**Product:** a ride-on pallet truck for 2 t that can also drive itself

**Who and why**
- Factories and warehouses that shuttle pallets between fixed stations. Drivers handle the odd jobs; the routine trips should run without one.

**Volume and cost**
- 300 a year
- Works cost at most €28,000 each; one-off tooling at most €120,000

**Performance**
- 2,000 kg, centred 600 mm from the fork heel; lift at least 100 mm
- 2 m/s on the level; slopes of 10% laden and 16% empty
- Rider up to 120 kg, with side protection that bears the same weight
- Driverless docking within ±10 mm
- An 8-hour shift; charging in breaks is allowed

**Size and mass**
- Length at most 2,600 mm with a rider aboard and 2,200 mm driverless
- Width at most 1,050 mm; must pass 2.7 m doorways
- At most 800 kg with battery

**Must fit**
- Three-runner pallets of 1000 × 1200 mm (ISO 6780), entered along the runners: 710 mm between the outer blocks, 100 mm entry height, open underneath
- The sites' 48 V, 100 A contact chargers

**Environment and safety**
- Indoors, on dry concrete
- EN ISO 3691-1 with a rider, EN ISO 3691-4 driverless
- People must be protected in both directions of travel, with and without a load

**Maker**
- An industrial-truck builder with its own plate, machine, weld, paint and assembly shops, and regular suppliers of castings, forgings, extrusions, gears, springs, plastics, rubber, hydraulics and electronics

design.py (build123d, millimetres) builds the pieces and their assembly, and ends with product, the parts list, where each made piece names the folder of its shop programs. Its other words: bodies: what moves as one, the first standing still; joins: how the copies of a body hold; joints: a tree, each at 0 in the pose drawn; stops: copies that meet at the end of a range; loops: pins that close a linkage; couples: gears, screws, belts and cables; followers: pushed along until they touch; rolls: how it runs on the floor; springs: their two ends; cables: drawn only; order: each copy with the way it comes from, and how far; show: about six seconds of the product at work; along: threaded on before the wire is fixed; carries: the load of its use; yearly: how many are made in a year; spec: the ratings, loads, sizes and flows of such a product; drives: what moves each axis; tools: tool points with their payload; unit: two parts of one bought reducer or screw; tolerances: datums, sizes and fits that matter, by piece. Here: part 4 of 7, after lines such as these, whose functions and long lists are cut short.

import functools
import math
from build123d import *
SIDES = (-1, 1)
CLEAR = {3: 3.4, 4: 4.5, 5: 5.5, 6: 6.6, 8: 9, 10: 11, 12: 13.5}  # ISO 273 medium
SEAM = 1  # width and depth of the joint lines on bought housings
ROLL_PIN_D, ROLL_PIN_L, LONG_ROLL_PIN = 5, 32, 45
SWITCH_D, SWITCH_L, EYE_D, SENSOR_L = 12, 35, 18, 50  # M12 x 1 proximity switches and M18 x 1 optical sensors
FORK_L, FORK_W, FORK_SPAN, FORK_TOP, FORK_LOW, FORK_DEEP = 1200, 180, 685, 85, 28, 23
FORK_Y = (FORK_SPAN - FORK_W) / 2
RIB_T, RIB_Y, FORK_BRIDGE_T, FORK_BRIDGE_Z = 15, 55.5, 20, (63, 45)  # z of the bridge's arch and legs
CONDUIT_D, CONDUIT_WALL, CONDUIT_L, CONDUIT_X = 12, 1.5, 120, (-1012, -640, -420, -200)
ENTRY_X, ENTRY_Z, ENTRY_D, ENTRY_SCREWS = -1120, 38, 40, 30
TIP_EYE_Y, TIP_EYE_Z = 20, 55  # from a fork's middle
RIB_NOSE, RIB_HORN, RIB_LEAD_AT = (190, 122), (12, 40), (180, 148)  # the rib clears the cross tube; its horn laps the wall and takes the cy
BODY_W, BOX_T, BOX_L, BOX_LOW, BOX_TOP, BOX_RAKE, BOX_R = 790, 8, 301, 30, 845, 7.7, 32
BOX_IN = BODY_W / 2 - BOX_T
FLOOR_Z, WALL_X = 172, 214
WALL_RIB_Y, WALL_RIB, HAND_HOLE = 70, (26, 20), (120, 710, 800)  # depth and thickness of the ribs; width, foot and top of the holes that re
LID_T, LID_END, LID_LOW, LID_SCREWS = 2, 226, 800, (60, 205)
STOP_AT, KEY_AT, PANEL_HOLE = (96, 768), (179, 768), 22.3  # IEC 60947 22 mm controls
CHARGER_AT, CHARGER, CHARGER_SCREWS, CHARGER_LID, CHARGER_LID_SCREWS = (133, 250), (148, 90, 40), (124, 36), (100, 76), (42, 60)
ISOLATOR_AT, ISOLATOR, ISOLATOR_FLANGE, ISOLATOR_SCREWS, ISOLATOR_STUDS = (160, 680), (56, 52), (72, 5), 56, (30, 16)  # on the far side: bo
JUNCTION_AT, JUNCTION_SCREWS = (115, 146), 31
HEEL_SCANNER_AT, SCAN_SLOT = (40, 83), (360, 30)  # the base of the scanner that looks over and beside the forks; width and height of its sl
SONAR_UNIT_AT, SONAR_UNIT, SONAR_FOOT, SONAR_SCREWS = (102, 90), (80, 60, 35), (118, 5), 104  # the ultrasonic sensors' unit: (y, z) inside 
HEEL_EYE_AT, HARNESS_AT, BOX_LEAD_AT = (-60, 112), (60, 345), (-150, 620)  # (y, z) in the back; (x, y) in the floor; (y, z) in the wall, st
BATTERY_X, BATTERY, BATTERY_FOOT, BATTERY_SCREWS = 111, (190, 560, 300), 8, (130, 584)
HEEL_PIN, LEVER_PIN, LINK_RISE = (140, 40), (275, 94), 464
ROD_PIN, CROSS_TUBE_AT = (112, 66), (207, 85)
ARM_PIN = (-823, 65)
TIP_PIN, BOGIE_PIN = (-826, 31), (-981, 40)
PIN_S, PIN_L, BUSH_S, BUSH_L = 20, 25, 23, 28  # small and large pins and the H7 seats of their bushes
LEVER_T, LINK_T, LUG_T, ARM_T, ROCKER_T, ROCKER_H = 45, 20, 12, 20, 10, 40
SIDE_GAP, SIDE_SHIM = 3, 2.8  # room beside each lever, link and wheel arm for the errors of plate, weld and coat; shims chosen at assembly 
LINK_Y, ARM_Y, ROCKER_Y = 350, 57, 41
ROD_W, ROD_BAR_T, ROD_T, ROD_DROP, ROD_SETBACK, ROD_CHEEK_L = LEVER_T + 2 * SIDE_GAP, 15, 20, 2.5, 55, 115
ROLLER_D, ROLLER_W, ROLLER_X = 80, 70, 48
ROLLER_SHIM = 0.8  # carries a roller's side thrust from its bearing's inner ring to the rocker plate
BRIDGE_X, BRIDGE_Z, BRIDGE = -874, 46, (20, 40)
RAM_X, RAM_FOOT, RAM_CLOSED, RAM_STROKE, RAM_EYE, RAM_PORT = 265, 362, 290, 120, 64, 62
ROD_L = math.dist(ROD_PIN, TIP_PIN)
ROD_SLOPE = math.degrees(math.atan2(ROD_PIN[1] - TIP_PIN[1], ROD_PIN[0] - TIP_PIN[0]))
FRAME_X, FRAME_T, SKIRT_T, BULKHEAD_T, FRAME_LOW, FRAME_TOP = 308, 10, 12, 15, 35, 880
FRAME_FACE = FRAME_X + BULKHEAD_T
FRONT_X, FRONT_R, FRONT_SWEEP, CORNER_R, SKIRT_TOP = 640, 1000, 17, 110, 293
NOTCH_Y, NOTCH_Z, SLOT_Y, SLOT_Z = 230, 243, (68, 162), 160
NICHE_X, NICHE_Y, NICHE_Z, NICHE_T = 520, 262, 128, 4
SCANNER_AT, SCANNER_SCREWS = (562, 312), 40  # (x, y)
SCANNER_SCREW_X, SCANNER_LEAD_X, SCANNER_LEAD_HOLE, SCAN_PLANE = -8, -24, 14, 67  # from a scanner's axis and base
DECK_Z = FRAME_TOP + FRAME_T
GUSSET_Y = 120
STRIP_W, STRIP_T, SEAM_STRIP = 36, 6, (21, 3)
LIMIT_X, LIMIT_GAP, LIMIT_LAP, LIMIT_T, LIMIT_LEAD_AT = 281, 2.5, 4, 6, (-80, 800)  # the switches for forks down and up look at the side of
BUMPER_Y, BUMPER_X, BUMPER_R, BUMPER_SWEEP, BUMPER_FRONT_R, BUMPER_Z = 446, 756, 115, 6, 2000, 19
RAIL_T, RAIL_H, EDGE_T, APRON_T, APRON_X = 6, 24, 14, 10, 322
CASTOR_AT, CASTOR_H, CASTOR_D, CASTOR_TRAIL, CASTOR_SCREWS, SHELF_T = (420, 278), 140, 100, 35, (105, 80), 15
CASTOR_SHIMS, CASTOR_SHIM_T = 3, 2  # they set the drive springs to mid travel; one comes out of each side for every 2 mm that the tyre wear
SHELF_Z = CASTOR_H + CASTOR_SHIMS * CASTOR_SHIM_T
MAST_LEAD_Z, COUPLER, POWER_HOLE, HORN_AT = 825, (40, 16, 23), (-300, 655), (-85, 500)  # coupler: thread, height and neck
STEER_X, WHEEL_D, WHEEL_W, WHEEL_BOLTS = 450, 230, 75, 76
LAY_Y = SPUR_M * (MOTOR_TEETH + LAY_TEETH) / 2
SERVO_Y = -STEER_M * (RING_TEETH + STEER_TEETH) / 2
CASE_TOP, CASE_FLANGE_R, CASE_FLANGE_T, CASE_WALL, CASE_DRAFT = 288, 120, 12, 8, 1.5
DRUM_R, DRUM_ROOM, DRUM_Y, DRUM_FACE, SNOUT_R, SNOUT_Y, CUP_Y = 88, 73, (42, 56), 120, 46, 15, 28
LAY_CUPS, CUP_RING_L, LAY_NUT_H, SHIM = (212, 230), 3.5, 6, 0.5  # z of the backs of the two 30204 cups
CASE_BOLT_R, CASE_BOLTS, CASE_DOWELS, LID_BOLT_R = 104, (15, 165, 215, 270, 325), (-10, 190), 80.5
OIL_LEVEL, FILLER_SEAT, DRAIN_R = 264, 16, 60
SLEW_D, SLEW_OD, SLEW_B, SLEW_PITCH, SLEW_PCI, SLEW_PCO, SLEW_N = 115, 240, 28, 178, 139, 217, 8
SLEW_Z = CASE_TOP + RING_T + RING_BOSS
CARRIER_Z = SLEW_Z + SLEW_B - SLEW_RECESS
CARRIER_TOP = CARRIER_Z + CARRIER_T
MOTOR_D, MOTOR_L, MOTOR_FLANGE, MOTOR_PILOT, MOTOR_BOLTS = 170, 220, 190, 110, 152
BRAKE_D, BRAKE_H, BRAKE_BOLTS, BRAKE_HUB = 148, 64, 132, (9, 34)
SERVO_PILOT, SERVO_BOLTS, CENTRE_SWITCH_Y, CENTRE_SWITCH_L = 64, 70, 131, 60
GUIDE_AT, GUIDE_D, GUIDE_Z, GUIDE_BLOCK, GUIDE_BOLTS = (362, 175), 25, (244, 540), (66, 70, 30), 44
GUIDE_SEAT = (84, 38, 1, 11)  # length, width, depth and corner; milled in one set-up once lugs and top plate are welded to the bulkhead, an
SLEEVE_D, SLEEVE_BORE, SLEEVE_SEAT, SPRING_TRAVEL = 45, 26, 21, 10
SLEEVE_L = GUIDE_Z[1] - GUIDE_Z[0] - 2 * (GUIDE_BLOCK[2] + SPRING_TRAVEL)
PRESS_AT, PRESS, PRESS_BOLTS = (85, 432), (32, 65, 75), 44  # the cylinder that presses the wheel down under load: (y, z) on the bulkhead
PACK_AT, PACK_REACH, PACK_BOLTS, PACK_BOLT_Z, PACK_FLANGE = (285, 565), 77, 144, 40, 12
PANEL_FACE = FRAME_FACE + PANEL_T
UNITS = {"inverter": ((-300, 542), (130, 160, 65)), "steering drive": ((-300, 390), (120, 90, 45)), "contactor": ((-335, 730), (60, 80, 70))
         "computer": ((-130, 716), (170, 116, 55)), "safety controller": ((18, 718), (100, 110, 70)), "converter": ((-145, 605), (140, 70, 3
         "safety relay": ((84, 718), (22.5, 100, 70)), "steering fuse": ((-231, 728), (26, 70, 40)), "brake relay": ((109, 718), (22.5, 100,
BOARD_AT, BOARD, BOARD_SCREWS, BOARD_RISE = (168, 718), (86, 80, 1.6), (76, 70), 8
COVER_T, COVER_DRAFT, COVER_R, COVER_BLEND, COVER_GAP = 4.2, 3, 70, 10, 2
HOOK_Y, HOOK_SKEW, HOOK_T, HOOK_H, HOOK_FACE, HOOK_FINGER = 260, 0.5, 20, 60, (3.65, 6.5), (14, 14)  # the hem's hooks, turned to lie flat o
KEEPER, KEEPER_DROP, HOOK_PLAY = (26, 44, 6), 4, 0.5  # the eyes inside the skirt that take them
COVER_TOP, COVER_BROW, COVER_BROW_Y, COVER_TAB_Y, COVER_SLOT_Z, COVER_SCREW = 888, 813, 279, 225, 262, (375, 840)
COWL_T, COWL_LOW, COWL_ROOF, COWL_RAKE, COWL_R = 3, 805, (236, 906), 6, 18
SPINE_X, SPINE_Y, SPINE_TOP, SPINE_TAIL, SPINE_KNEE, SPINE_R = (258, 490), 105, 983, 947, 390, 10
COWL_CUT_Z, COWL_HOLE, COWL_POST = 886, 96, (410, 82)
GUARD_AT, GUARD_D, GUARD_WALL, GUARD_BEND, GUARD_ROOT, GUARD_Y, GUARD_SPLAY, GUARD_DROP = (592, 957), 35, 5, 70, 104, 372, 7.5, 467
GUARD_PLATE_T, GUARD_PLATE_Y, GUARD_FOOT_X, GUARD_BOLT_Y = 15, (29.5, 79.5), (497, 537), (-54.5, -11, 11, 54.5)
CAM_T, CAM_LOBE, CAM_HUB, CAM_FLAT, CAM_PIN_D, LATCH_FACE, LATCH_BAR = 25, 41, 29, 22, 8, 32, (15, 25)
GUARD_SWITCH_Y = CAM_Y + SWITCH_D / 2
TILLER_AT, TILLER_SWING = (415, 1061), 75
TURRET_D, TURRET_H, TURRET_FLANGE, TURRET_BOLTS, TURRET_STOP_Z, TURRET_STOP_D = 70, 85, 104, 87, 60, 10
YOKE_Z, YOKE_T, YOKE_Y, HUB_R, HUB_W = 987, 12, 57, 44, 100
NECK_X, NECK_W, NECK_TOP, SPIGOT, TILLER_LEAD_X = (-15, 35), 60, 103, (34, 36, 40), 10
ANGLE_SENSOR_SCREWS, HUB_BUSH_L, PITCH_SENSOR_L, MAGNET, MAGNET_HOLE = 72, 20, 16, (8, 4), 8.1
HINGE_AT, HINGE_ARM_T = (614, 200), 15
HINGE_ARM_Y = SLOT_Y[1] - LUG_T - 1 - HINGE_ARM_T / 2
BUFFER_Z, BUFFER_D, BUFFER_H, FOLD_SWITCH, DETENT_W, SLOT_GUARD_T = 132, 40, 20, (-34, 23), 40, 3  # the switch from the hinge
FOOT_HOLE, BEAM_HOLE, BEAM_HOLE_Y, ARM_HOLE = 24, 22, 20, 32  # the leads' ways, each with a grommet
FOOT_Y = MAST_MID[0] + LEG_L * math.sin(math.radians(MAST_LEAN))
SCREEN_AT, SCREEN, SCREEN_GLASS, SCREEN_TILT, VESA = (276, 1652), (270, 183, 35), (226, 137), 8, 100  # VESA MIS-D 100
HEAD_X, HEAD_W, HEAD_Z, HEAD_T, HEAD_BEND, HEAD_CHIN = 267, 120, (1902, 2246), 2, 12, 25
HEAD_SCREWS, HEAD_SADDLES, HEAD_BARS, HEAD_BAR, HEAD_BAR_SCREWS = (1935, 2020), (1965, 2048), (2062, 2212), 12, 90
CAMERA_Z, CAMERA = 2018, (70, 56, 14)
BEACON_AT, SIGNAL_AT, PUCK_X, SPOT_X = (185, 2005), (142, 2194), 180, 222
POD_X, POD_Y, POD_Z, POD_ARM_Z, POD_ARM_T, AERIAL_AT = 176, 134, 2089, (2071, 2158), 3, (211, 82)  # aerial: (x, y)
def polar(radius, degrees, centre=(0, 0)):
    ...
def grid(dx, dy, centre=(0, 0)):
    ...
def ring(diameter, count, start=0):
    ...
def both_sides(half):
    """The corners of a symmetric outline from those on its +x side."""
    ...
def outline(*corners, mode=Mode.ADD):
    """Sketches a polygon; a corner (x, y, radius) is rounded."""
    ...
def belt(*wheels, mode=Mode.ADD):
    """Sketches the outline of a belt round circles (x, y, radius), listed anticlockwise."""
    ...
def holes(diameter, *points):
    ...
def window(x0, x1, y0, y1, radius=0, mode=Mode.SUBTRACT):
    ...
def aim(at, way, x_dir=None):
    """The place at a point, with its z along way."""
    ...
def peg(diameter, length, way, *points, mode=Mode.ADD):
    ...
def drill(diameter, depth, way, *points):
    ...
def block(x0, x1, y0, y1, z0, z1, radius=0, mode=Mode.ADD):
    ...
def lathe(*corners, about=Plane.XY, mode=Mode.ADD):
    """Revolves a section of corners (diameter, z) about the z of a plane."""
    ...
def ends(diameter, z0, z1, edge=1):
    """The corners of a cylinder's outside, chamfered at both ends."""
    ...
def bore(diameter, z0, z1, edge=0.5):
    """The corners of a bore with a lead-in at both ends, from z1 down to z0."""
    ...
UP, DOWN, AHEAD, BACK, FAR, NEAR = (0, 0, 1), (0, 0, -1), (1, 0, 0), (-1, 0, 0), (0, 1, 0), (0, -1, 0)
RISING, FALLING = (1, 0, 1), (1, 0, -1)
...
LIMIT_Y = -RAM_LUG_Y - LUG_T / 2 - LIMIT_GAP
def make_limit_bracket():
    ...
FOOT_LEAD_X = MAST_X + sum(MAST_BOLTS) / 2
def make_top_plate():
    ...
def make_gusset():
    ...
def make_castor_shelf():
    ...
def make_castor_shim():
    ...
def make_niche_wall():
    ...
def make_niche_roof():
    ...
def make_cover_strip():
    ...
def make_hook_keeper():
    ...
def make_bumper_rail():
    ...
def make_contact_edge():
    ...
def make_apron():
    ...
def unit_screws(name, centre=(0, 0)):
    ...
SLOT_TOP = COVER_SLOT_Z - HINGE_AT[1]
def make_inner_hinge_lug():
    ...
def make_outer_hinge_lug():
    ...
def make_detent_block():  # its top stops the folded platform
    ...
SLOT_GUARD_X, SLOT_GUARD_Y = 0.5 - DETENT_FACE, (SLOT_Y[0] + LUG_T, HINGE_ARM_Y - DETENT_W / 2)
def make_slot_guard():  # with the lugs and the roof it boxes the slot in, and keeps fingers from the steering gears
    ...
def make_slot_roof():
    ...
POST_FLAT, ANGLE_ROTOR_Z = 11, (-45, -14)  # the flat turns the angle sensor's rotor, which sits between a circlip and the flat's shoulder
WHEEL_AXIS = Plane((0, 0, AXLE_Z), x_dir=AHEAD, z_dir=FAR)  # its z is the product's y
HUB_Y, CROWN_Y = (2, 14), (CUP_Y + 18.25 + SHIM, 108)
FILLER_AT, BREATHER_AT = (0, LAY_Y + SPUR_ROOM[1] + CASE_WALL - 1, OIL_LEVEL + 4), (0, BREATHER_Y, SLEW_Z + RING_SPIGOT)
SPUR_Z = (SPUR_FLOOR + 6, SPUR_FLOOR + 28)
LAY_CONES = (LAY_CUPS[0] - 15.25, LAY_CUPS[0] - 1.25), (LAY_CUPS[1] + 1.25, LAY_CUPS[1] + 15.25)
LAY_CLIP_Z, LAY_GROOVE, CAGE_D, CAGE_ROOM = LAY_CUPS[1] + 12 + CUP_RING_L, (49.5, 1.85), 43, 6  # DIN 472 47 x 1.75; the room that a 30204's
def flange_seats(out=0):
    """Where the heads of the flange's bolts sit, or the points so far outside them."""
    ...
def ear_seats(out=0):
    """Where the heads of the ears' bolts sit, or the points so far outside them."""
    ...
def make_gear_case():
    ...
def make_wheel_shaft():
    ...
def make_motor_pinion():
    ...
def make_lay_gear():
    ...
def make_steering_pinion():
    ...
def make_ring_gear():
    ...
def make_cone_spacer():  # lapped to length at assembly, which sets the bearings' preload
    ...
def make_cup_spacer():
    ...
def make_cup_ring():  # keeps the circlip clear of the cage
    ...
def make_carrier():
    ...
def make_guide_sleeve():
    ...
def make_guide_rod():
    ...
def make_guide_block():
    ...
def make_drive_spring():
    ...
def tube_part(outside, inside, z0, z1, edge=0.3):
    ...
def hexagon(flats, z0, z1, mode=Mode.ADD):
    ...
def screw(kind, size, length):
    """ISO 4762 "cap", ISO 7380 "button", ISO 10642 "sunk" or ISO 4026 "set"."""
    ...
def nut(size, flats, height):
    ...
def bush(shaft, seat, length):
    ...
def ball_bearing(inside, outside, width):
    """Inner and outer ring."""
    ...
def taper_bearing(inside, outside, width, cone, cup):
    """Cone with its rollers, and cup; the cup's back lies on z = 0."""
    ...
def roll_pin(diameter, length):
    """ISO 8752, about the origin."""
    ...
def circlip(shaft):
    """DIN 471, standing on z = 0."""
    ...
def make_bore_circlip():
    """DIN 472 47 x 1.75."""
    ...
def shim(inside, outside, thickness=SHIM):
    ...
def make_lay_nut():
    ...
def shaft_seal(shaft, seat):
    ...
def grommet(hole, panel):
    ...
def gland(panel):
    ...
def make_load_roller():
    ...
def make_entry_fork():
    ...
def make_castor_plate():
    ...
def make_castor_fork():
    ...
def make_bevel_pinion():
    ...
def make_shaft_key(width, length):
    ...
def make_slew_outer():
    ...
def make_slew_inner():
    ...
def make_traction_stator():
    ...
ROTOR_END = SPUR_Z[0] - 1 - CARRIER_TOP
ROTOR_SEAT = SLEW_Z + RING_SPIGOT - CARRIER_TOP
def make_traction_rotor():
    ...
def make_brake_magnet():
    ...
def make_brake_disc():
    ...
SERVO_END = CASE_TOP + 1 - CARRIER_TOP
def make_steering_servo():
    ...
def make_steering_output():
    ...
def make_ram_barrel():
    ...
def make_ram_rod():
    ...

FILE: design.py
def make_press_body():
    depth, width, height = PRESS
    with BuildPart() as body:
        block(-depth / 2, depth / 2, -width / 2, width / 2, -height / 2, height / 2, 1)
        peg(16, 14, UP, (0, 0, height / 2))  # G1/4 port
        lathe((0, -height / 2), (12, -height / 2), (12, -22.5), (20, -22.5), (20, 22.5), (0, 22.5), mode=Mode.SUBTRACT)
        drill(CLEAR[10], depth, AHEAD, *((-depth / 2, s * PRESS_BOLTS / 2, 0) for s in SIDES))
    return body.part


def make_press_rod():
    foot = CARRIER_TOP - PRESS_AT[1]
    with BuildPart() as rod:
        lathe((0, foot), *ends(11.95, foot, 0)[:2], (11.95, -10), (19.9, -10), (19.9, 10), (0, 10))
    return rod.part


def make_power_pack():
    with BuildPart() as pack:
        lathe((0, -205), *ends(116, -205, -20, 10), (90, -20), (90, 20), *ends(112, 20, 195, 5), (0, 195))  # tank and motor
        lathe((0, -202), *ends(110, -202, -28, 9), (0, -28), mode=Mode.SUBTRACT)
        peg(26, 26, AHEAD, (52, 0, -55))  # filler
        block(-22, 22, -84, -50, 110, 165, 4)  # start contactor
        block(-PACK_REACH, 60, -60, 60, -25, 25, 3)
        peg(36, 50, AHEAD, (60, -22, 0))  # lowering solenoid
        peg(20, 20, AHEAD, (60, 28, 0))  # relief valve
        peg(20, 17, NEAR, (-40, -60, 0), (-10, -60, 0))  # two ports on the pressure line, behind the check valve
        peg(20, 40, NEAR, (30, -60, 0))  # pressure sensor
        block(-PACK_REACH, PACK_FLANGE - PACK_REACH, -PACK_BOLTS / 2 - 12, PACK_BOLTS / 2 + 12, -15, PACK_BOLT_Z + 15)
        drill(CLEAR[10], PACK_FLANGE, AHEAD, *((-PACK_REACH, s * PACK_BOLTS / 2, PACK_BOLT_Z) for s in SIDES))
    return pack.part


# ---------------------------------------------------------------- bought electrics and sensors

def make_battery():
    length, width, height = BATTERY
    with BuildPart() as battery:
        block(-length / 2, length / 2, -width / 2, width / 2, 0, height, 6)
        block(-length / 2 + 10, length / 2 - 10, -width / 2 - 28, width / 2 + 28, 0, BATTERY_FOOT)
        block(-30, 30, -200, -110, height, height + 26, 4)  # sockets for the main plug, the charging leads and CAN
        for s in SIDES:
            block(-8, 8, s * 245 - 30, s * 245 + 30, height, height + 40)  # lifting eyes
        drill(24, 16, AHEAD, *((-8, s * 245, height + 20) for s in SIDES))
        drill(CLEAR[8], BATTERY_FOOT, UP, *((x, y, 0) for x, y in grid(*BATTERY_SCREWS)))
    return battery.part


def make_unit(name):
    width, height, depth = UNITS[name][1]
    margin = min(10, width / 4)
    with BuildPart() as unit:
        with BuildSketch():
            RectangleRounded(width, height, 4)
            holes(CLEAR[5], *unit_screws(name))
        extrude(amount=5)
        block(-width / 2, width / 2, 14 - height / 2, height / 2 - 14, 2, depth - 10, 3)
        block(margin - width / 2, width / 2 - margin, height / 2 - 36, height / 2 - 18, depth - 12, depth)  # plugs or terminals
    return unit.part


def standoff(size, flats, height):
    with BuildPart() as post:
        hexagon(flats, 0, height)
        peg(size, size + 2, DOWN, (0, 0, 0))
        drill(size, 2 * size, DOWN, (0, 0, height))
    return post.part


def make_horn():
    with BuildPart() as horn:
        lathe((0, -10), (8, -10), (8, 0), (30, 0), (34, 12), (70, 16), (70, 24), (44, 30), (0, 30))
    return horn.part


def make_junction_box():
    with BuildPart() as box:
        block(-34, 34, -12, 18, 0, 24, 3)
        drill(5, 10, UP, *((s * JUNCTION_SCREWS / 2, 0, 0) for s in SIDES))
    return box.part


def make_angle_sensor():
    with BuildPart() as sensor:
        lathe((44, 0), (62, 0), (62, -26), (36.2, -26), (36.2, -4), (44, -4))
        with BuildSketch():
            SlotOverall(ANGLE_SENSOR_SCREWS + 12, 14, rotation=90)
            holes(44, (0, 0))
            holes(CLEAR[4], *((0, s * ANGLE_SENSOR_SCREWS / 2) for s in SIDES))
        extrude(amount=-3)
    return sensor.part


def make_angle_rotor():
    low, high = ANGLE_ROTOR_Z[0], ANGLE_ROTOR_Z[1] - 0.1
    with BuildPart() as rotor:
        lathe(*ends(36, low, high, 0.3), *bore(25, low, high, 0.3))
        block(POST_FLAT, 14, -8, 8, low, high)
    return rotor.part


def make_charger():
    width, height, depth = CHARGER
    with BuildPart() as charger:
        with BuildSketch():
            RectangleRounded(width, height, 14)
        extrude(amount=depth)
        chamfer(charger.edges().group_by(Axis.Z)[-1], 1.5)
        with Locations(*((x, y, depth) for x, y in grid(*CHARGER_SCREWS))):
            CounterBoreHole(CLEAR[6] / 2, 5.5, 12)
        with BuildSketch(Plane.XY.offset(depth)):  # the seam of its cover, and the heads of the cover's six screws
            RectangleRounded(*CHARGER_LID, 6)
            RectangleRounded(*(size - 2 * SEAM for size in CHARGER_LID), 6 - SEAM, mode=Mode.SUBTRACT)
            with GridLocations(*CHARGER_LID_SCREWS, 3, 2):
                Circle(3 + SEAM)
                Circle(3, mode=Mode.SUBTRACT)
                RegularPolygon(1.2, 6)
        extrude(amount=-SEAM, mode=Mode.SUBTRACT)
    return charger.part


def panel_control(*face, thread, depth):
    """A body (diameter, z) in front of a panel, on a threaded neck."""
    with BuildPart() as control:
        lathe((0, -depth), (thread, -depth), (thread, 0), *face, (0, face[-1][1]))
    return control.part


def make_stop_head():
    with BuildPart() as head:
        lathe((0, 14), (18, 14), (18, 20), (38, 20), (40, 22), (40, 32), (36, 37), (26, 39), (0, 39))
    return head.part


def make_aerial():
    with BuildPart() as aerial:
        lathe((0, -10), (8, -10), (8, 0), (16, 0), (16, 14), (13, 18), (13, 118), (6, 124), (5, 214), (0, 214))
    return aerial.part


def make_key_switch():
    with BuildPart() as switch:
        add(panel_control((30, 0), (30, 10), (27, 12), (27, 24), (24, 26), thread=22, depth=45))
        block(-1.2, 1.2, -5, 5, 18, 26, mode=Mode.SUBTRACT)
    return switch.part


def make_isolator():
    (body, depth), (width, flange), (pitch, stud) = ISOLATOR, ISOLATOR_FLANGE, ISOLATOR_STUDS
    with BuildPart() as switch:
        with BuildSketch():
            RectangleRounded(width, width, 8)
            holes(CLEAR[5], *grid(ISOLATOR_SCREWS, ISOLATOR_SCREWS))
        extrude(amount=flange)
        lathe((0, -depth), *ends(body, -depth, 0, 2)[:2], (body, 0), (0, 0))
        peg(10, stud, DOWN, *((s * pitch / 2, 0, -depth) for s in SIDES))
        lathe((0, flange), (50, flange), *ends(50, flange, flange + 8)[2:], (0, flange + 8))  # the knob
        block(-6, 6, -24, 24, flange + 4, flange + 28, 3)
        drill(8, 12, AHEAD, (-6, -14, flange + 18))  # takes a padlock
    return switch.part


def make_scanner():
    with BuildPart() as scanner:
        block(-30, 30, -30, 30, -48, 0, 5)
        lathe((0, -48), (58, -48), (58, -54), (48, -80), (0, -80))
        drill(5, 10, DOWN, *((SCANNER_SCREW_X, s * SCANNER_SCREWS / 2, 0) for s in SIDES))
    return scanner.part


def make_ultrasonic_unit():
    width, height, depth = SONAR_UNIT
    with BuildPart() as unit:
        with BuildSketch():
            RectangleRounded(SONAR_FOOT[0], height, 4)
            holes(CLEAR[5], *((s * SONAR_SCREWS / 2, 0) for s in SIDES))
        extrude(amount=SONAR_FOOT[1])
        block(-width / 2, width / 2, -height / 2, height / 2, 0, depth, 3)
    return unit.part


def make_screen():
    width, height, depth = SCREEN
    with BuildPart() as screen:
        block(-width / 2, width / 2, -height / 2, height / 2, -12, 0, 3)
        block(4 - width / 2, width / 2 - 4, 4 - height / 2, height / 2 - 4, -depth, -8, 3)
        block(-SCREEN_GLASS[0] / 2 - 1.2, SCREEN_GLASS[0] / 2 + 1.2, -SCREEN_GLASS[1] / 2 - 1.2, SCREEN_GLASS[1] / 2 + 1.2, -3, 0, mode=Mode.SUBTRACT)
        block(-82, -70, -height / 2 + 3, -height / 2 + 15, -4, 0, mode=Mode.SUBTRACT)  # service socket
        with BuildSketch(Plane.XY.offset(-22)):  # the seam of its back shell
            Rectangle(width, height)
            RectangleRounded(width - 8 - 2 * SEAM, height - 8 - 2 * SEAM, 2, mode=Mode.SUBTRACT)
        extrude(amount=-SEAM, mode=Mode.SUBTRACT)
        drill(4, 8, UP, *((x, y, -depth) for x, y in grid(VESA, VESA)))
    return screen.part


def make_screen_glass():
    with BuildPart() as glass:
        block(-SCREEN_GLASS[0] / 2, SCREEN_GLASS[0] / 2, -SCREEN_GLASS[1] / 2, SCREEN_GLASS[1] / 2, -3, -1)
    return glass.part


def make_lidar():
    with BuildPart() as lidar:
        block(-33, 33, -33, 33, 0, 34, 6)
        with Locations((0, 0, 36)):
            Sphere(27, arc_size1=-10)
        drill(4, 8, UP, (-24, 0, 0), (24, 0, 0))
    return lidar.part

def make_camera():
    width, height, proud = CAMERA
    with BuildPart() as camera:
        block(-width / 2, width / 2, -height / 2, height / 2, -30, proud, 5)
        with BuildSketch(Plane.XY.offset(proud)):  # its window
            RectangleRounded(width - 14, height - 14, 4)
        extrude(amount=-SEAM, mode=Mode.SUBTRACT)
        block(-HEAD_BAR_SCREWS / 2 - 7, HEAD_BAR_SCREWS / 2 + 7, -9, 9, -HEAD_T - 8, -HEAD_T)
        drill(4, 8, DOWN, *((s * HEAD_BAR_SCREWS / 2, 0, -HEAD_T) for s in SIDES))
    return camera.part


def make_pod():
    with BuildPart() as pod:
        block(-20, 20, -22, 34, 0, 44, 7)
        with BuildSketch(Plane.XY.offset(44)):  # its window
            window(-12, 12, -14, 26, 4, Mode.ADD)
        extrude(amount=-2 * SEAM, mode=Mode.SUBTRACT)
        peg(12, 12, DOWN, (0, 0, 0))
    return pod.part


HEAD_PLANE, HEAD_FACE, GRIP_D, GRIP_Z, THUMB_WING = 33, 80, 32, 348, 66  # of the tiller head, from the pitch axis


def make_tiller_head():
    with BuildPart() as head:
        with BuildSketch(Plane.YZ.offset(HEAD_PLANE - 21)):
            outline(*both_sides([(26, NECK_TOP + 4, 10), (28, 136, 14), (172, 184, 45), (188, 248, 8), (166, 250, 10), (152, 271, 18)]))
        extrude(amount=42)
        fillet(head.faces().filter_by(Axis.X).edges(), 7)
        block(NECK_X[0] - 2, NECK_X[1] + 6, -NECK_W / 2 - 2, NECK_W / 2 + 2, NECK_TOP, 175, 6)
        for s in SIDES:
            with BuildLine(Plane.YZ.offset(HEAD_PLANE)) as loop:
                FilletPolyline((s * 110, 182), (s * 172, 200), (s * 204, 258), (s * 188, GRIP_Z), (s * 30, GRIP_Z), radius=42)
            with BuildSketch(Plane(loop.line @ 0, x_dir=AHEAD, z_dir=loop.line % 0)):
                Circle(GRIP_D / 2)
                with Locations(*((0, k * GRIP_D / 2) for k in SIDES)):  # the seam between its two shells
                    Rectangle(SEAM, 2 * SEAM, mode=Mode.SUBTRACT)
            sweep(path=loop.line)
        with BuildSketch(Plane.YZ.offset(HEAD_PLANE + 21)):  # the seams under the lift keys
            for s in SIDES:
                SlotCenterPoint((s * 100, 198), (s * 160, 226), SEAM)
        extrude(amount=-SEAM, mode=Mode.SUBTRACT)
        with BuildPart() as spine:
            with BuildSketch(Plane.XY.offset(150)):
                outline((-6, -42, 8), (62, -42, 12), (HEAD_FACE, -27, 6), (HEAD_FACE, 27, 6), (62, 42, 12), (-6, 42, 8))
            extrude(amount=222)
            with BuildSketch(Plane.XZ):
                outline((20, 158), (60, 158), (HEAD_FACE + 1, 176, 16), (HEAD_FACE + 1, 380), (-8, 380), (-8, 260))
            extrude(amount=50, both=True, mode=Mode.INTERSECT)
        block(TILLER_LEAD_X - SPIGOT[0] / 2 - 0.1, TILLER_LEAD_X + SPIGOT[0] / 2 + 0.1, -SPIGOT[1] / 2 - 0.1, SPIGOT[1] / 2 + 0.1, NECK_TOP, NECK_TOP + SPIGOT[2] + 10, mode=Mode.SUBTRACT)
        with Locations(aim((NECK_X[1] + 6, 0, NECK_TOP + 18), AHEAD)):
            CounterBoreHole(CLEAR[6] / 2, 5.5, 7, 18)
        drill(9, 8, BACK, *((HEAD_PLANE + 21, s * 155, 207) for s in SIDES))  # the screws of its two shells
        with BuildSketch(Plane.YZ.offset(HEAD_PLANE + 21)):  # finger ribs on the lift keys
            with Locations(*((s * 140, 244) for s in SIDES)), GridLocations(0, 10, 1, 3):
                SlotOverall(22, 4)
        extrude(amount=2)
    return head.part


def make_belly_button():
    with BuildPart() as button:
        with BuildSketch(Plane.XZ):
            outline((-6, 372), (80, 372), (74, 398, 14), (48, 420, 20), (-6, 420, 14))
        extrude(amount=42, both=True)
        fillet(button.faces().filter_by(Axis.Y).edges().filter_by(lambda e: e.center().Z > 373), 7)
    return button.part


def make_throttle():
    with BuildPart() as throttle:
        with BuildSketch():
            belt((0, -61, 14), (0, 0, 42))
        extrude(amount=14)
        lathe((0, 14), (80, 14), (70, 24), (44, 38), (40, 46), (0, 46))
        with BuildSketch(Plane.XY.offset(14)):  # the thumb wing over the grip
            with Locations((0, 24)):
                Ellipse(28, 11)
        with BuildSketch(Plane.XY.offset(THUMB_WING)):
            with Locations((0, 23)):
                Ellipse(14, 5)
        loft()
        with BuildSketch(Plane.YZ):  # the rib down the lower wing
            outline((-68, 13), (-19, 13), (-19, 40), (-52, 28, 20))
        extrude(amount=5, both=True)
        drill(GRIP_D + 0.4, THUMB_WING, UP, (0, 0, 0))
    return throttle.part


def tablet(width, height, depth, radius):
    with BuildPart() as part:
        with BuildSketch():
            RectangleRounded(width, height, radius)
        extrude(amount=depth)
    return part.part


# ---------------------------------------------------------------- assembly; of a pair, the first copy is on the -y side

def spot(at, y):
    return Pos(at[0], y, at[1])


def xyz(at, y=0):
    return [at[0], y, at[1]]


def across(at, y, side=1, x_dir=UP):
    """The place at (x, z) and y whose z points to that side."""
    return aim((at[0], y, at[1]), (0, side, 0), x_dir)


def flip(side):
    return Rot(180 * (side < 0), 0, 0)


def facing(side):
    return Rot(0, 0, 180 * (side < 0))


def on_frame(x, at, way=AHEAD):
    return aim((x, *at), way, FAR)


def at_all(place, points, z=0):
    return [place * Pos(x, y, z) for x, y in points]


OVER, CROSSWISE = Rot(180, 0, 0), Rot(0, 90, 0)
FORKS = [s * FORK_Y for s in SIDES]
LINK_PIN, BOX_PIN, RAM_PINS = (LEVER_PIN[0], LEVER_PIN[1] + LINK_RISE), (HEEL_PIN[0], HEEL_PIN[1] + LINK_RISE), ((RAM_X, RAM_FOOT), (RAM_X, RAM_FOOT + RAM_CLOSED))
RODS = [spot(TIP_PIN, y) * Rot(0, -ROD_SLOPE, 0) for y in FORKS]
ROD_CHEEKS = [rod * end * Pos(0, s * (ROD_W + ROD_T) / 2) for rod in RODS for end in (Pos(), Pos(ROD_L, 0) * facing(-1)) for s in SIDES]
ROLLERS = [across((BOGIE_PIN[0] + k * ROLLER_X, BOGIE_PIN[1]), y) for y in FORKS for k in SIDES]
ROLLER_BEARINGS = [roller * flip(s) * Pos(0, 0, AXLE_SHOULDER) for roller in ROLLERS for s in SIDES]
COLLARS = [across(ARM_PIN, y + s * sum(SPACER_Y) / 2) for y in FORKS for s in SIDES]
STOPS = [across(STOP_AT, s * BODY_W / 2, s) for s in SIDES]
KEY_SWITCH, CHARGER_PLACE, JUNCTION = across(KEY_AT, -BODY_W / 2, -1, AHEAD), across(CHARGER_AT, -BODY_W / 2, -1, AHEAD), across(JUNCTION_AT, -BOX_IN, 1, AHEAD)
BATTERY_PLACE = Pos(BATTERY_X, 0, FLOOR_Z + BOX_T)
ISOLATOR_PLACE = across(ISOLATOR_AT, BODY_W / 2, 1, AHEAD)
STEER = Pos(STEER_X, 0)
WHEEL, LAY, MOTOR, SERVO = STEER * WHEEL_AXIS.location, STEER * Pos(0, LAY_Y), STEER * Pos(0, 0, CARRIER_TOP), STEER * Pos(0, SERVO_Y, CARRIER_TOP)
ROTOR = MOTOR * Rot(0, 0, 90)
MOTOR_BEARING, LAY_BEARINGS = MOTOR * Pos(0, 0, ROTOR_SEAT - 14), [LAY * Pos(0, 0, LAY_CUPS[0]) * OVER, LAY * Pos(0, 0, LAY_CUPS[1])]
PRESS_PLACE = Pos(FRAME_FACE + PRESS[0] / 2, *PRESS_AT)
EYES = [aim(at, BACK, FAR) for at in (*((NOSE_FACE, s * (FORK_Y - TIP_EYE_Y), TIP_EYE_Z) for s in SIDES), (0, *HEEL_EYE_AT))]
SONARS = [on_frame(NOSE_FACE, (s * (FORK_Y + TIP_EYE_Y), TIP_EYE_Z), BACK) for s in SIDES]  # each is turned until its wide lobe lies level, and locked by its nut
SONAR_PLACE = on_frame(BOX_T, SONAR_UNIT_AT)
CENTRE_SWITCH = STEER * Pos(0, CENTRE_SWITCH_Y, SLEW_Z) * OVER
SWITCHES = [*(across(at, LIMIT_Y, 1, UP) for at in LIMITS), spot(HINGE_AT, 0) * across(FOLD_SWITCH, SLOT_Y[1] - LUG_T, -1, AHEAD),
            *(on_frame(GUARD_AT[0] + LATCH_FACE - 1, (s * GUARD_SWITCH_Y, GUARD_AT[1]), BACK) for s in SIDES)]  # forks down and up, platform folded, guards out
SWITCH_NUTS = [*(p * Pos(0, 0, -4 - z) for p, z in zip(SWITCHES, (*[LIMIT_T + 2] * 2, LUG_T, *[LATCH_BAR[0] + 1] * 2))), STEER * Pos(0, CENTRE_SWITCH_Y, CARRIER_TOP)]
DETENTS = [spot(HINGE_AT, s * HINGE_ARM_Y) * facing(-1) for s in SIDES]  # x points from the hub to the screw
COUPLERS = [on_frame(FRAME_FACE, (s * COUPLER_Y, MAST_LEAD_Z)) for s in SIDES]
OIL_PLUGS = [WHEEL * Pos(0, DRAIN_R, DRUM_FACE + 8), STEER * aim(FILLER_AT, FAR)]  # drain; filler and level
TAPERS = WHEEL * Pos(0, 0, CUP_Y), WHEEL * Pos(0, 0, CROWN_Y[1] + 16.25) * OVER
GUIDES = [Pos(GUIDE_AT[0], s * GUIDE_AT[1]) for s in SIDES]
GUIDE_BLOCKS = [Pos(GUIDE_AT[0], *at) for at in GUIDE_SEATS]
SLEEVE_Z = GUIDE_Z[0] + GUIDE_BLOCK[2] + SPRING_TRAVEL
CASTORS = [Pos(CASTOR_AT[0], s * CASTOR_AT[1], CASTOR_H) for s in SIDES]
HEEL_SCANNER = spot(HEEL_SCANNER_AT, 0) * facing(-1) * OVER
SCANNERS = [*(Pos(SCANNER_AT[0], s * SCANNER_AT[1], NICHE_Z) for s in SIDES), HEEL_SCANNER]
PACK = Pos(FRAME_FACE + PACK_REACH, *PACK_AT)
BOARD_PLACE = on_frame(PANEL_FACE, BOARD_AT)
HINGE_LUG_Y = (SLOT_Y[0] + LUG_T / 2, SLOT_Y[1] - LUG_T / 2)
GUARDS = [aim((GUARD_AT[0], 0, GUARD_AT[1]), (s, 0, 0), (0, s, 0)) for s in SIDES]
GUARD_PLATES = [s * y for s in SIDES for y in GUARD_PLATE_Y]
TURRET, TILLER = Pos(TILLER_AT[0], 0, DECK_Z), spot(TILLER_AT, 0)
TURRET_BEARINGS = [TURRET, TURRET * Pos(0, 0, TURRET_H - 15)]
CAPS = [across(TILLER_AT, s * (YOKE_Y + YOKE_T / 2), s) for s in SIDES]
DAMPER = across(TILLER_AT, HUB_BUSH_L + 0.5 - HUB_W / 2, -1, AHEAD)
HEAD_FRONT = on_frame(HEAD_X, (0, 0))
BEACONS, SIGNALS = ([across(at, s * HEAD_W / 2, s) for s in SIDES] for at in (BEACON_AT, SIGNAL_AT))
PODS = [across((POD_X, POD_Z), s * POD_Y, s, (-s, 0, 0)) for s in SIDES]
AERIALS = [Pos(AERIAL_AT[0], s * AERIAL_AT[1], POD_ARM_Z[1]) for s in SIDES]
PUCK = Pos(PUCK_X, 0, HEAD_Z[1])
COVER_FIXINGS = [*(cover_screw(s) for s in SIDES), *(Pos(COWL_POST[0], s * COWL_POST[1], SPINE_TOP) for s in SIDES)]
HOOKS = [Pos(*FRONT_CENTRE, SKIRT_TOP) * Rot(0, 0, s * front_angle(HOOK_Y)) * Pos(FRONT_R, 0) for s in SIDES]
COWL_POST_H = SPINE_TOP - COWL_T - DECK_Z

if __name__ == "__main__":
    make = functools.cache(lambda function, *sizes: function(*sizes))
    assembly = Compound(children=[
        *[Pos(0, y) * make(make_fork_channel) for y in FORKS],  # Fork channel
        *[Pos(0, y) * make(make_fork_deck) for y in FORKS],  # Fork deck
        *[Pos(0, y) * make(make_fork_cheek) for y in FORKS],  # Fork cheek
        *[Pos(0, y) * make(make_mirrored_fork_cheek) for y in FORKS],  # Mirrored fork cheek
        *[Pos(NOSE_FACE, y) * make(make_fork_nose) for y in FORKS],  # Fork nose
        *[Pos(0, y + s * RIB_Y) * make(make_fork_rib) for y in FORKS for s in SIDES],  # Fork rib
        *[across(HEEL_PIN, y, s) * make(make_heel_boss) for y in FORKS for s in SIDES],  # Heel boss
        *[Pos(0, y) * make(make_fork_bridge) for y in FORKS],  # Fork bridge
        *[Pos(x, y - aside, CONDUIT_Z) * CROSSWISE * make(make_fork_conduit) for y in FORKS for x, aside in zip(CONDUIT_X, CONDUIT_Y)],  # Fork conduit
        Pos(0, -(BODY_W - BOX_T) / 2) * make_near_box_side(),  # Near box side-1
        Pos(0, (BODY_W - BOX_T) / 2) * make_far_box_side(),  # Far box side-1
        Pos() * make_box_back(),  # Box back-1
        HEEL_SCANNER * make_scanner_shelf(),  # Scanner shelf-1
        Pos(0, 0, FLOOR_Z) * make_box_floor(),  # Box floor-1
        Pos(WALL_X, 0) * make_box_wall(),  # Box wall-1
        *[Pos(WALL_X + BOX_T, s * WALL_RIB_Y) * make(make_wall_rib) for s in SIDES],  # Wall rib
        *[spot(BOX_PIN, s * (LINK_Y + k * LINK_LUG_Y)) * make(make_box_lug) for s in SIDES for k in SIDES],  # Box lug
        *[spot(RAM_PINS[1], s * RAM_LUG_Y) * make(make_ram_cheek) for s in SIDES],  # Ram cheek
        Pos() * make_battery_lid(),  # Battery lid-1
        *[lid_screw(x, s, LID_T) * screw("button", 4, 12) for s in SIDES for x in LID_SCREWS],  # Lid screw
        BATTERY_PLACE * make_battery(),  # Battery-1
        *[p * screw("cap", 8, 16) for p in at_all(BATTERY_PLACE, grid(*BATTERY_SCREWS), BATTERY_FOOT)],  # Battery screw
        on_frame(WALL_X + BOX_T, BOX_LEAD_AT) * gland(BOX_T),  # Box gland-1
        Pos(HARNESS_AT[0], -HARNESS_AT[1], FLOOR_Z + BOX_T) * grommet(24, BOX_T),  # Floor grommet-1
        *[across(RIB_LEAD_AT, s * RIB_Y + RIB_T / 2 - FORK_Y) * grommet(24, RIB_T) for s in SIDES],  # Rib grommet
        *[p * make(tube_part, 60, PANEL_HOLE, 0, 1.5) for p in STOPS],  # Stop button plate
        *[p * Pos(0, 0, 1.5) * panel_control((34, 0), (34, 8), (30, 14), thread=22, depth=47) for p in STOPS],  # Stop button body
        *[p * Pos(0, 0, 1.5) * make(make_stop_head) for p in STOPS],  # Stop button head
        KEY_SWITCH * make_key_switch(),  # Key switch-1
        *[p * Pos(0, 0, -BOX_T) * OVER * nut(22, 27, 3) for p in (*STOPS, KEY_SWITCH)],  # Control nut
        ISOLATOR_PLACE * make_isolator(),  # Battery isolator-1
        *[p * screw("button", 5, 12) for p in at_all(ISOLATOR_PLACE, grid(ISOLATOR_SCREWS, ISOLATOR_SCREWS), ISOLATOR_FLANGE[1])],  # Isolator screw
        CHARGER_PLACE * make_charger(),  # Charging contact-1
        *[p * screw("cap", 6, 35) for p in at_all(CHARGER_PLACE, grid(*CHARGER_SCREWS), CHARGER[2] - 12)],  # Charging contact screw
        JUNCTION * make_junction_box(),  # Junction box-1
        *[JUNCTION * Pos(s * JUNCTION_SCREWS / 2, 0, -BOX_T) * OVER * screw("button", 5, 16) for s in SIDES],  # Junction box screw
        *[p * make(tube_part, EYE_D, 0, -SENSOR_L, 0) for p in EYES],  # Photo sensor
        *[p * Pos(0, 0, -BOX_T) * OVER * nut(EYE_D, 24, 4) for p in EYES],  # Photo sensor nut
        *[p * make(tube_part, EYE_D, 0, -SENSOR_L, 0) for p in SONARS],  # Ultrasonic sensor
        *[p * Pos(0, 0, -BOX_T) * OVER * nut(EYE_D, 24, 4) for p in SONARS],  # Ultrasonic sensor nut
        SONAR_PLACE * make_ultrasonic_unit(),  # Ultrasonic unit-1
        *[SONAR_PLACE * Pos(s * SONAR_SCREWS / 2, 0, SONAR_FOOT[1]) * screw("cap", 5, 12) for s in SIDES],  # Ultrasonic unit screw
        *[Pos(ENTRY_X, y, ENTRY_Z) * make(make_entry_fork) for y in FORKS],  # Entry roller fork
        *[across((ENTRY_X, ENTRY_Z), y) * make(tube_part, ENTRY_D, 10.1, -25.5, 25.5, 1) for y in FORKS],  # Entry roller
        *[Pos(ENTRY_X, y + s * ENTRY_SCREWS / 2, FORK_TOP) * screw("sunk", 5, 12) for y in FORKS for s in SIDES],  # Entry roller screw

        *[spot(LEVER_PIN, y) * make(make_lever) for y in FORKS],  # Lever
        across(CROSS_TUBE_AT, 0) * make_cross_tube(),  # Cross tube-1
        *[across(LEVER_PIN, y + s * (LEVER_T - 20) / 2) * bush(PIN_S, BUSH_S, 20) for y in FORKS for s in SIDES],  # Lever bush
        *[across(HEEL_PIN, y + s * (LEVER_T - 20) / 2) * bush(PIN_L, BUSH_L, 20) for y in FORKS for s in SIDES],  # Heel bush
        *[across(LEVER_PIN, s * FORK_Y, s) * make(make_lever_pin) for s in SIDES],  # Lever pin
        *[spot(LEVER_PIN, s * (FORK_Y - LEVER_LUG_Y)) * roll_pin(ROLL_PIN_D, ROLL_PIN_L) for s in SIDES],  # Lever roll pin
        *[across(HEEL_PIN, s * sum(HEEL_PIN_Y) / 2, s, RISING) * make(make_heel_pin) for s in SIDES],  # Heel pin
        *[aim(xyz(HEEL_PIN, s * (FORK_Y + RIB_Y)), RISING) * roll_pin(ROLL_PIN_D, LONG_ROLL_PIN) for s in SIDES],  # Heel roll pin
        *[spot(LINK_PIN, s * LINK_Y) * make(make_upper_link) for s in SIDES],  # Upper link
        *[across(at, s * LINK_Y) * bush(PIN_S, BUSH_S, 20) for s in SIDES for at in (LINK_PIN, BOX_PIN)],  # Link bush
        *[across(at, s * LINK_Y, -s if at == BOX_PIN else s) * make(make_link_pin) for at in (LINK_PIN, BOX_PIN) for s in SIDES],  # Link pin
        *[spot(at, s * (LINK_Y + k * LINK_LUG_Y)) * roll_pin(ROLL_PIN_D, ROLL_PIN_L) for at, k in ((LINK_PIN, -1), (BOX_PIN, 1)) for s in SIDES],  # Link roll pin
        *[p * make(make_rod_bar) for p in RODS],  # Rod bar
        *[p * make(make_rod_cheek) for p in ROD_CHEEKS],  # Rod cheek
        *[p * Rot(90, 0, 0) * bush(PIN_S, BUSH_S, 20) for p in ROD_CHEEKS],  # Rod bush
        *[across(ROD_PIN, y) * make(make_rod_pin) for y in FORKS],  # Rod pin
        *[spot(ROD_PIN, y) * roll_pin(ROLL_PIN_D, ROLL_PIN_L) for y in FORKS],  # Rod roll pin
        *[spot(ARM_PIN, y + s * ARM_Y) * make(make_wheel_arm) for y in FORKS for s in SIDES],  # Wheel arm
        *[Pos(BRIDGE_X, y, BRIDGE_Z) * make(make_arm_bridge) for y in FORKS],  # Arm bridge
        *[across(ARM_PIN, y + s * ARM_Y) * bush(PIN_L, BUSH_L, 20) for y in FORKS for s in SIDES],  # Arm bush
        *[across(TIP_PIN, y, 1, ARM_PIN_WAY) * make(make_tip_pin) for y in FORKS],  # Tip pin
        *[aim(xyz(TIP_PIN, y + ARM_Y), ARM_PIN_WAY) * roll_pin(ROLL_PIN_D, ROLL_PIN_L) for y in FORKS],  # Tip roll pin
        *[across(ARM_PIN, y) * make(make_arm_shaft) for y in FORKS],  # Arm shaft
        *[p * make(make_shaft_collar) for p in COLLARS],  # Shaft collar
        *[p * CROSSWISE * roll_pin(ROLL_PIN_D, ROLL_PIN_L) for p in COLLARS],  # Collar roll pin
        *[across(HEEL_PIN, y + s * HEEL_BOSS_Y[0], -s) * make(shim, PIN_L, 35, SIDE_SHIM) for y in FORKS for s in SIDES],  # Heel shim
        *[across(ARM_PIN, y + s * SPACER_Y[0], -s) * make(shim, PIN_L, 35, SIDE_SHIM) for y in FORKS for s in SIDES],  # Arm shim
        *[across(LEVER_PIN, y + s * (LEVER_T / 2 + SIDE_GAP), -s) * make(shim, PIN_S, 28, SIDE_SHIM) for y in FORKS for s in SIDES],  # Lever shim
        *[across(ROD_PIN, y + s * LEVER_T / 2, s) * make(shim, PIN_S, 28, SIDE_SHIM) for y in FORKS for s in SIDES],  # Rod shim
        *[across(at, k * LINK_Y + s * (LINK_T / 2 + SIDE_GAP), -s) * make(shim, PIN_S, 28, SIDE_SHIM) for at in (LINK_PIN, BOX_PIN) for k in SIDES for s in SIDES],  # Link shim
        *[across(BOGIE_PIN, y + s * sum(TRUNNION_Y) / 2, s) * make(make_bogie_trunnion) for y in FORKS for s in SIDES],  # Bogie trunnion
        *[spot(BOGIE_PIN, y + s * ARM_Y) * roll_pin(ROLL_PIN_D, ROLL_PIN_L) for y in FORKS for s in SIDES],  # Trunnion roll pin
        *[spot(BOGIE_PIN, y + s * ROCKER_Y) * make(make_rocker_plate) for y in FORKS for s in SIDES],  # Rocker plate
        *[across(BOGIE_PIN, y + s * ROCKER_Y) * bush(PIN_S, BUSH_S, 10) for y in FORKS for s in SIDES],  # Rocker bush
        *[p * make(make_roller_axle) for p in ROLLERS],  # Roller axle
        *[p * Pos(0, 0, s * ROCKER_Y) * CROSSWISE * roll_pin(ROLL_PIN_D, ROLL_PIN_L) for p in ROLLERS for s in SIDES],  # Axle roll pin
        *[p * make(make_load_roller) for p in ROLLERS],  # Load roller
        *[p * ball_bearing(20, 47, 14)[0] for p in ROLLER_BEARINGS],  # Roller bearing inner
        *[p * ball_bearing(20, 47, 14)[1] for p in ROLLER_BEARINGS],  # Roller bearing outer
        *[p * Pos(0, 0, ROLLER_W / 2 - AXLE_SHOULDER) * make(shim, PIN_S, 28, ROLLER_SHIM) for p in ROLLER_BEARINGS],  # Roller shim
        spot(RAM_PINS[0], 0) * make_ram_barrel(),  # Lift cylinder-1
        spot(RAM_PINS[0], 0) * make_ram_rod(),  # Lift cylinder rod-1
        *[across(at, 0, 1, way) * make(make_ram_pin) for at, way in zip(RAM_PINS, (RAM_PIN_WAY, FALLING))],  # Ram pin
        *[aim(xyz(at, -RAM_LUG_Y), way) * roll_pin(ROLL_PIN_D, LONG_ROLL_PIN) for at, way in zip(RAM_PINS, (RAM_PIN_WAY, FALLING))],  # Ram roll pin

        Pos() * make_skirt(),  # Skirt-1

        Pos(FRAME_X, 0) * make_bulkhead(),  # Bulkhead-1
        Pos(0, 0, FRAME_TOP) * make_top_plate(),  # Top plate-1
        *[Pos(FRAME_FACE, s * GUSSET_Y, FRAME_TOP) * make(make_gusset) for s in SIDES],  # Gusset
        *[Pos(0, 0, SHELF_Z + SHELF_T / 2) * flip(s) * make(make_castor_shelf) for s in SIDES],  # Castor shelf
        *[Pos(0, 0, (NICHE_Z + FRAME_LOW) / 2) * flip(s) * make(make_niche_wall) for s in SIDES],  # Niche wall
        *[Pos(0, 0, NICHE_Z + NICHE_T / 2) * flip(s) * make(make_niche_roof) for s in SIDES],  # Niche roof
        *[spot(COVER_SCREW, s * cover_side(COVER_SCREW[0])) * Rot(0, 0, -s * COVER_DRAFT) * Pos(0, -s * (COVER_T + STRIP_T / 2)) * make(make_cover_strip) for s in SIDES],  # Cover strip
        *[p * Pos(0, 0, -KEEPER_DROP - KEEPER[2]) * make(make_hook_keeper) for p in HOOKS],  # Hook keeper
        *[spot(at, s * (y + k * half)) * make(make_frame_lug) for at, y, half in ((LEVER_PIN, FORK_Y, LEVER_LUG_Y), (LINK_PIN, LINK_Y, LINK_LUG_Y)) for s in SIDES for k in SIDES],  # Frame lug
        *[spot(RAM_PINS[0], s * RAM_LUG_Y) * make(make_ram_lug) for s in SIDES],  # Ram lug
        *[spot(HINGE_AT, s * HINGE_LUG_Y[0]) * make(make_inner_hinge_lug) for s in SIDES],  # Inner hinge lug
        *[spot(HINGE_AT, s * HINGE_LUG_Y[1]) * make(make_outer_hinge_lug) for s in SIDES],  # Outer hinge lug
        *[p * make(make_detent_block) for p in DETENTS],  # Detent block
        *[spot(HINGE_AT, 0) * Pos(SLOT_GUARD_X, 0) * Rot(0, 0, 90 - 90 * s) * make(make_slot_guard) for s in SIDES],  # Slot guard
        *[spot(HINGE_AT, 0) * Pos(0, 0, SLOT_TOP + SLOT_GUARD_T / 2) * flip(s) * make(make_slot_roof) for s in SIDES],  # Slot roof
        aim((FRAME_X, *POWER_HOLE), BACK, NEAR) * gland(BULKHEAD_T),  # Bulkhead gland-1
        on_frame(FRAME_FACE, LIMIT_LEAD_AT) * grommet(24, BULKHEAD_T),  # Bulkhead grommet-1
        *[p * panel_control((50, 0), (50, 6), (36, 6), (36, COUPLER[1]), thread=COUPLER[0], depth=COUPLER[2]) for p in COUPLERS],  # Mast coupler
        *[p * Pos(0, 0, -BULKHEAD_T) * OVER * nut(COUPLER[0], 46, 5) for p in COUPLERS],  # Coupler nut
        *[Pos(0, s * (FRAME_IN - SEAM_STRIP[1] / 2)) * make(make_seam_strip) for s in SIDES],  # Seam strip
        *[spot(at, LIMIT_Y - 2) * make(make_limit_bracket) for at in LIMITS],  # Limit bracket
        *[Pos(FOOT_LEAD_X, s * FOOT_Y, DECK_Z) * grommet(FOOT_HOLE, FRAME_T) for s in SIDES],  # Top plate grommet
        Pos(0, 0, BUMPER_Z) * make_bumper_rail(),  # Bumper rail-1
        Pos(0, 0, FRAME_LOW - APRON_T) * make_apron(),  # Apron-1
        Pos(0, 0, BUMPER_Z) * make_contact_edge(),  # Contact edge-1
        *[p * make(make_castor_plate) for p in CASTORS],  # Castor plate
        *[p * Pos(0, 0, k * CASTOR_SHIM_T) * make(make_castor_shim) for k in reversed(range(CASTOR_SHIMS)) for p in CASTORS],  # Castor shim
        *[p * make(make_castor_fork) for p in CASTORS],  # Castor fork
        *[p * across((-CASTOR_TRAIL, CASTOR_D / 2 - CASTOR_H), 0) * make(tube_part, CASTOR_D, 15.1, -24.5, 24.5, 3) for p in CASTORS],  # Castor wheel
        *[p * OVER * screw("cap", 10, 25) for castor in CASTORS for p in at_all(castor, grid(*CASTOR_SCREWS), -8)],  # Castor screw
        *[p * make(make_scanner) for p in SCANNERS],  # Safety scanner
        *[p * Pos(SCANNER_SCREW_X, s * SCANNER_SCREWS / 2, NICHE_T) * screw("cap", 5, 12) for p in SCANNERS for s in SIDES],  # Scanner screw

        STEER * Pos(0, 0, CARRIER_Z) * make_carrier(),  # Carrier-1
        *[p * Pos(0, 0, SLEEVE_Z) * make(make_guide_sleeve) for p in GUIDES],  # Guide sleeve
        *[p * Pos(0, 0, SLEEVE_Z + z) * bush(GUIDE_D, BUSH_L, 20) for z in (SLEEVE_SEAT - 10, SLEEVE_L - SLEEVE_SEAT + 10) for p in GUIDES],  # Guide bush
        *[p * Pos(0, 0, GUIDE_Z[0]) * make(make_guide_rod) for p in GUIDES],  # Guide rod
        *[p * Pos(0, 0, CARRIER_TOP) * make(make_drive_spring) for p in GUIDES],  # Drive spring
        *[p * make(make_guide_block) for p in GUIDE_BLOCKS],  # Guide block
        *[on_frame(FRAME_FACE - GUIDE_SEAT[2] + GUIDE_BLOCK[0], at) * screw("cap", 12, 80) for at in GUIDE_SCREWS],  # Guide block screw
        *[p * CROSSWISE * roll_pin(ROLL_PIN_D, LONG_ROLL_PIN) for p in GUIDE_BLOCKS[:2]],  # Guide roll pin
        PRESS_PLACE * make_press_body(),  # Pressure cylinder-1
        PRESS_PLACE * make_press_rod(),  # Pressure cylinder rod-1
        *[on_frame(FRAME_FACE + PRESS[0], at) * screw("cap", 10, 45) for at in PRESS_SCREWS],  # Pressure cylinder screw
        STEER * Pos(0, 0, SLEW_Z) * make_slew_outer(),  # Slewing bearing outer-1
        STEER * Pos(0, 0, SLEW_Z) * make_slew_inner(),  # Slewing bearing inner-1
        *[p * OVER * screw("cap", 8, 35) for p in at_all(STEER, ring(SLEW_PCO, SLEW_N, 180 / SLEW_N), SLEW_Z + 9)],  # Slewing bearing screw
        STEER * Pos(0, 0, CASE_TOP) * make_ring_gear(),  # Ring gear-1
        *[p * OVER * screw("cap", 8, 40) for p in at_all(STEER, ring(SLEW_PCI, SLEW_N), CASE_TOP + 9)],  # Ring gear screw
        MOTOR * make_traction_stator(),  # Traction motor-1
        ROTOR * make_traction_rotor(),  # Traction rotor-1
        *[p * screw("cap", 10, 25) for p in at_all(MOTOR, grid(MOTOR_BOLTS, MOTOR_BOLTS), 12)],  # Motor screw
        MOTOR * Pos(0, 0, MOTOR_L) * make_brake_magnet(),  # Brake magnet-1
        ROTOR * Pos(0, 0, MOTOR_L) * make_brake_disc(),  # Brake disc-1
        ROTOR * Pos(0, 0, MOTOR_L + BRAKE_HUB[1]) * circlip(20),  # Brake circlip-1
        *[p * screw("cap", 6, 80) for p in at_all(MOTOR, ring(BRAKE_BOLTS, 3), MOTOR_L + BRAKE_H)],  # Brake screw
        ROTOR * Pos(0, 0, ROTOR_END) * make_motor_pinion(),  # Motor pinion-1
        ROTOR * Pos(5, 0, ROTOR_END + 3) * make_shaft_key(5, 18),  # Motor key-1
        ROTOR * Pos(0, 0, ROTOR_END) * OVER * circlip(16),  # Motor circlip-1
        SERVO * make_steering_servo(),  # Steering servo-1
        SERVO * make_steering_output(),  # Steering servo output-1
        *[p * screw("cap", 6, 25) for p in at_all(SERVO, grid(SERVO_BOLTS, SERVO_BOLTS), 12)],  # Servo screw
        SERVO * Pos(0, 0, SERVO_END) * make_steering_pinion(),  # Steering pinion-1
        *[p * make(make_shaft_key, 6, 18) for p in (SERVO * Pos(7.4, 0, SERVO_END + 3), LAY * Pos(6.4, 0, SPUR_Z[0]), ROTOR * Pos(6.4, 0, MOTOR_L + BRAKE_HUB[0] + 3))],  # Shaft key
        SERVO * Pos(0, 0, SERVO_END) * OVER * circlip(22),  # Servo circlip-1
        STEER * make_gear_case(),  # Gear case-1
        *[STEER * Pos(*seat) * OVER * screw("cap", 10, 30) for seat in flange_seats()],  # Gear case screw
        *[STEER * Pos(*seat) * OVER * screw("cap", 10, 50) for seat in ear_seats()],  # Case ear screw
        *[p * make(tube_part, 8, 0, 0, 20, 0.8) for p in at_all(STEER, (polar(CASE_BOLT_R, a) for a in CASE_DOWELS), CASE_TOP - 8)],  # Gear case dowel
        MOTOR_BEARING * ball_bearing(20, 47, 14)[0],  # Motor bearing inner-1
        MOTOR_BEARING * ball_bearing(20, 47, 14)[1],  # Motor bearing outer-1
        STEER * Pos(0, 0, CASE_TOP + 8) * OVER * shaft_seal(20, 42),  # Motor seal-1
        *[p * taper_bearing(20, 47, 15.25, 14, 12)[0] for p in LAY_BEARINGS],  # Lay bearing cone
        *[p * taper_bearing(20, 47, 15.25, 14, 12)[1] for p in LAY_BEARINGS],  # Lay bearing cup
        LAY * make_bevel_pinion(),  # Bevel pinion-1
        LAY * Pos(0, 0, LAY_CONES[0][0]) * OVER * shim(20, 28),  # Pinion shim-1
        LAY * Pos(0, 0, LAY_CONES[0][1]) * make_cone_spacer(),  # Cone spacer-1
        LAY * Pos(0, 0, LAY_CUPS[0]) * make_cup_spacer(),  # Cup spacer-1
        LAY * Pos(0, 0, LAY_CLIP_Z - CUP_RING_L) * make_cup_ring(),  # Cup ring-1
        LAY * Pos(0, 0, LAY_CLIP_Z) * make_bore_circlip(),  # Cup circlip-1
        LAY * Pos(0, 0, SPUR_Z[1]) * make_lay_nut(),  # Lay nut-1
        LAY * Pos(0, 0, SPUR_Z[0]) * make_lay_gear(),  # Lay gear-1
        WHEEL * make_wheel_shaft(),  # Wheel shaft-1
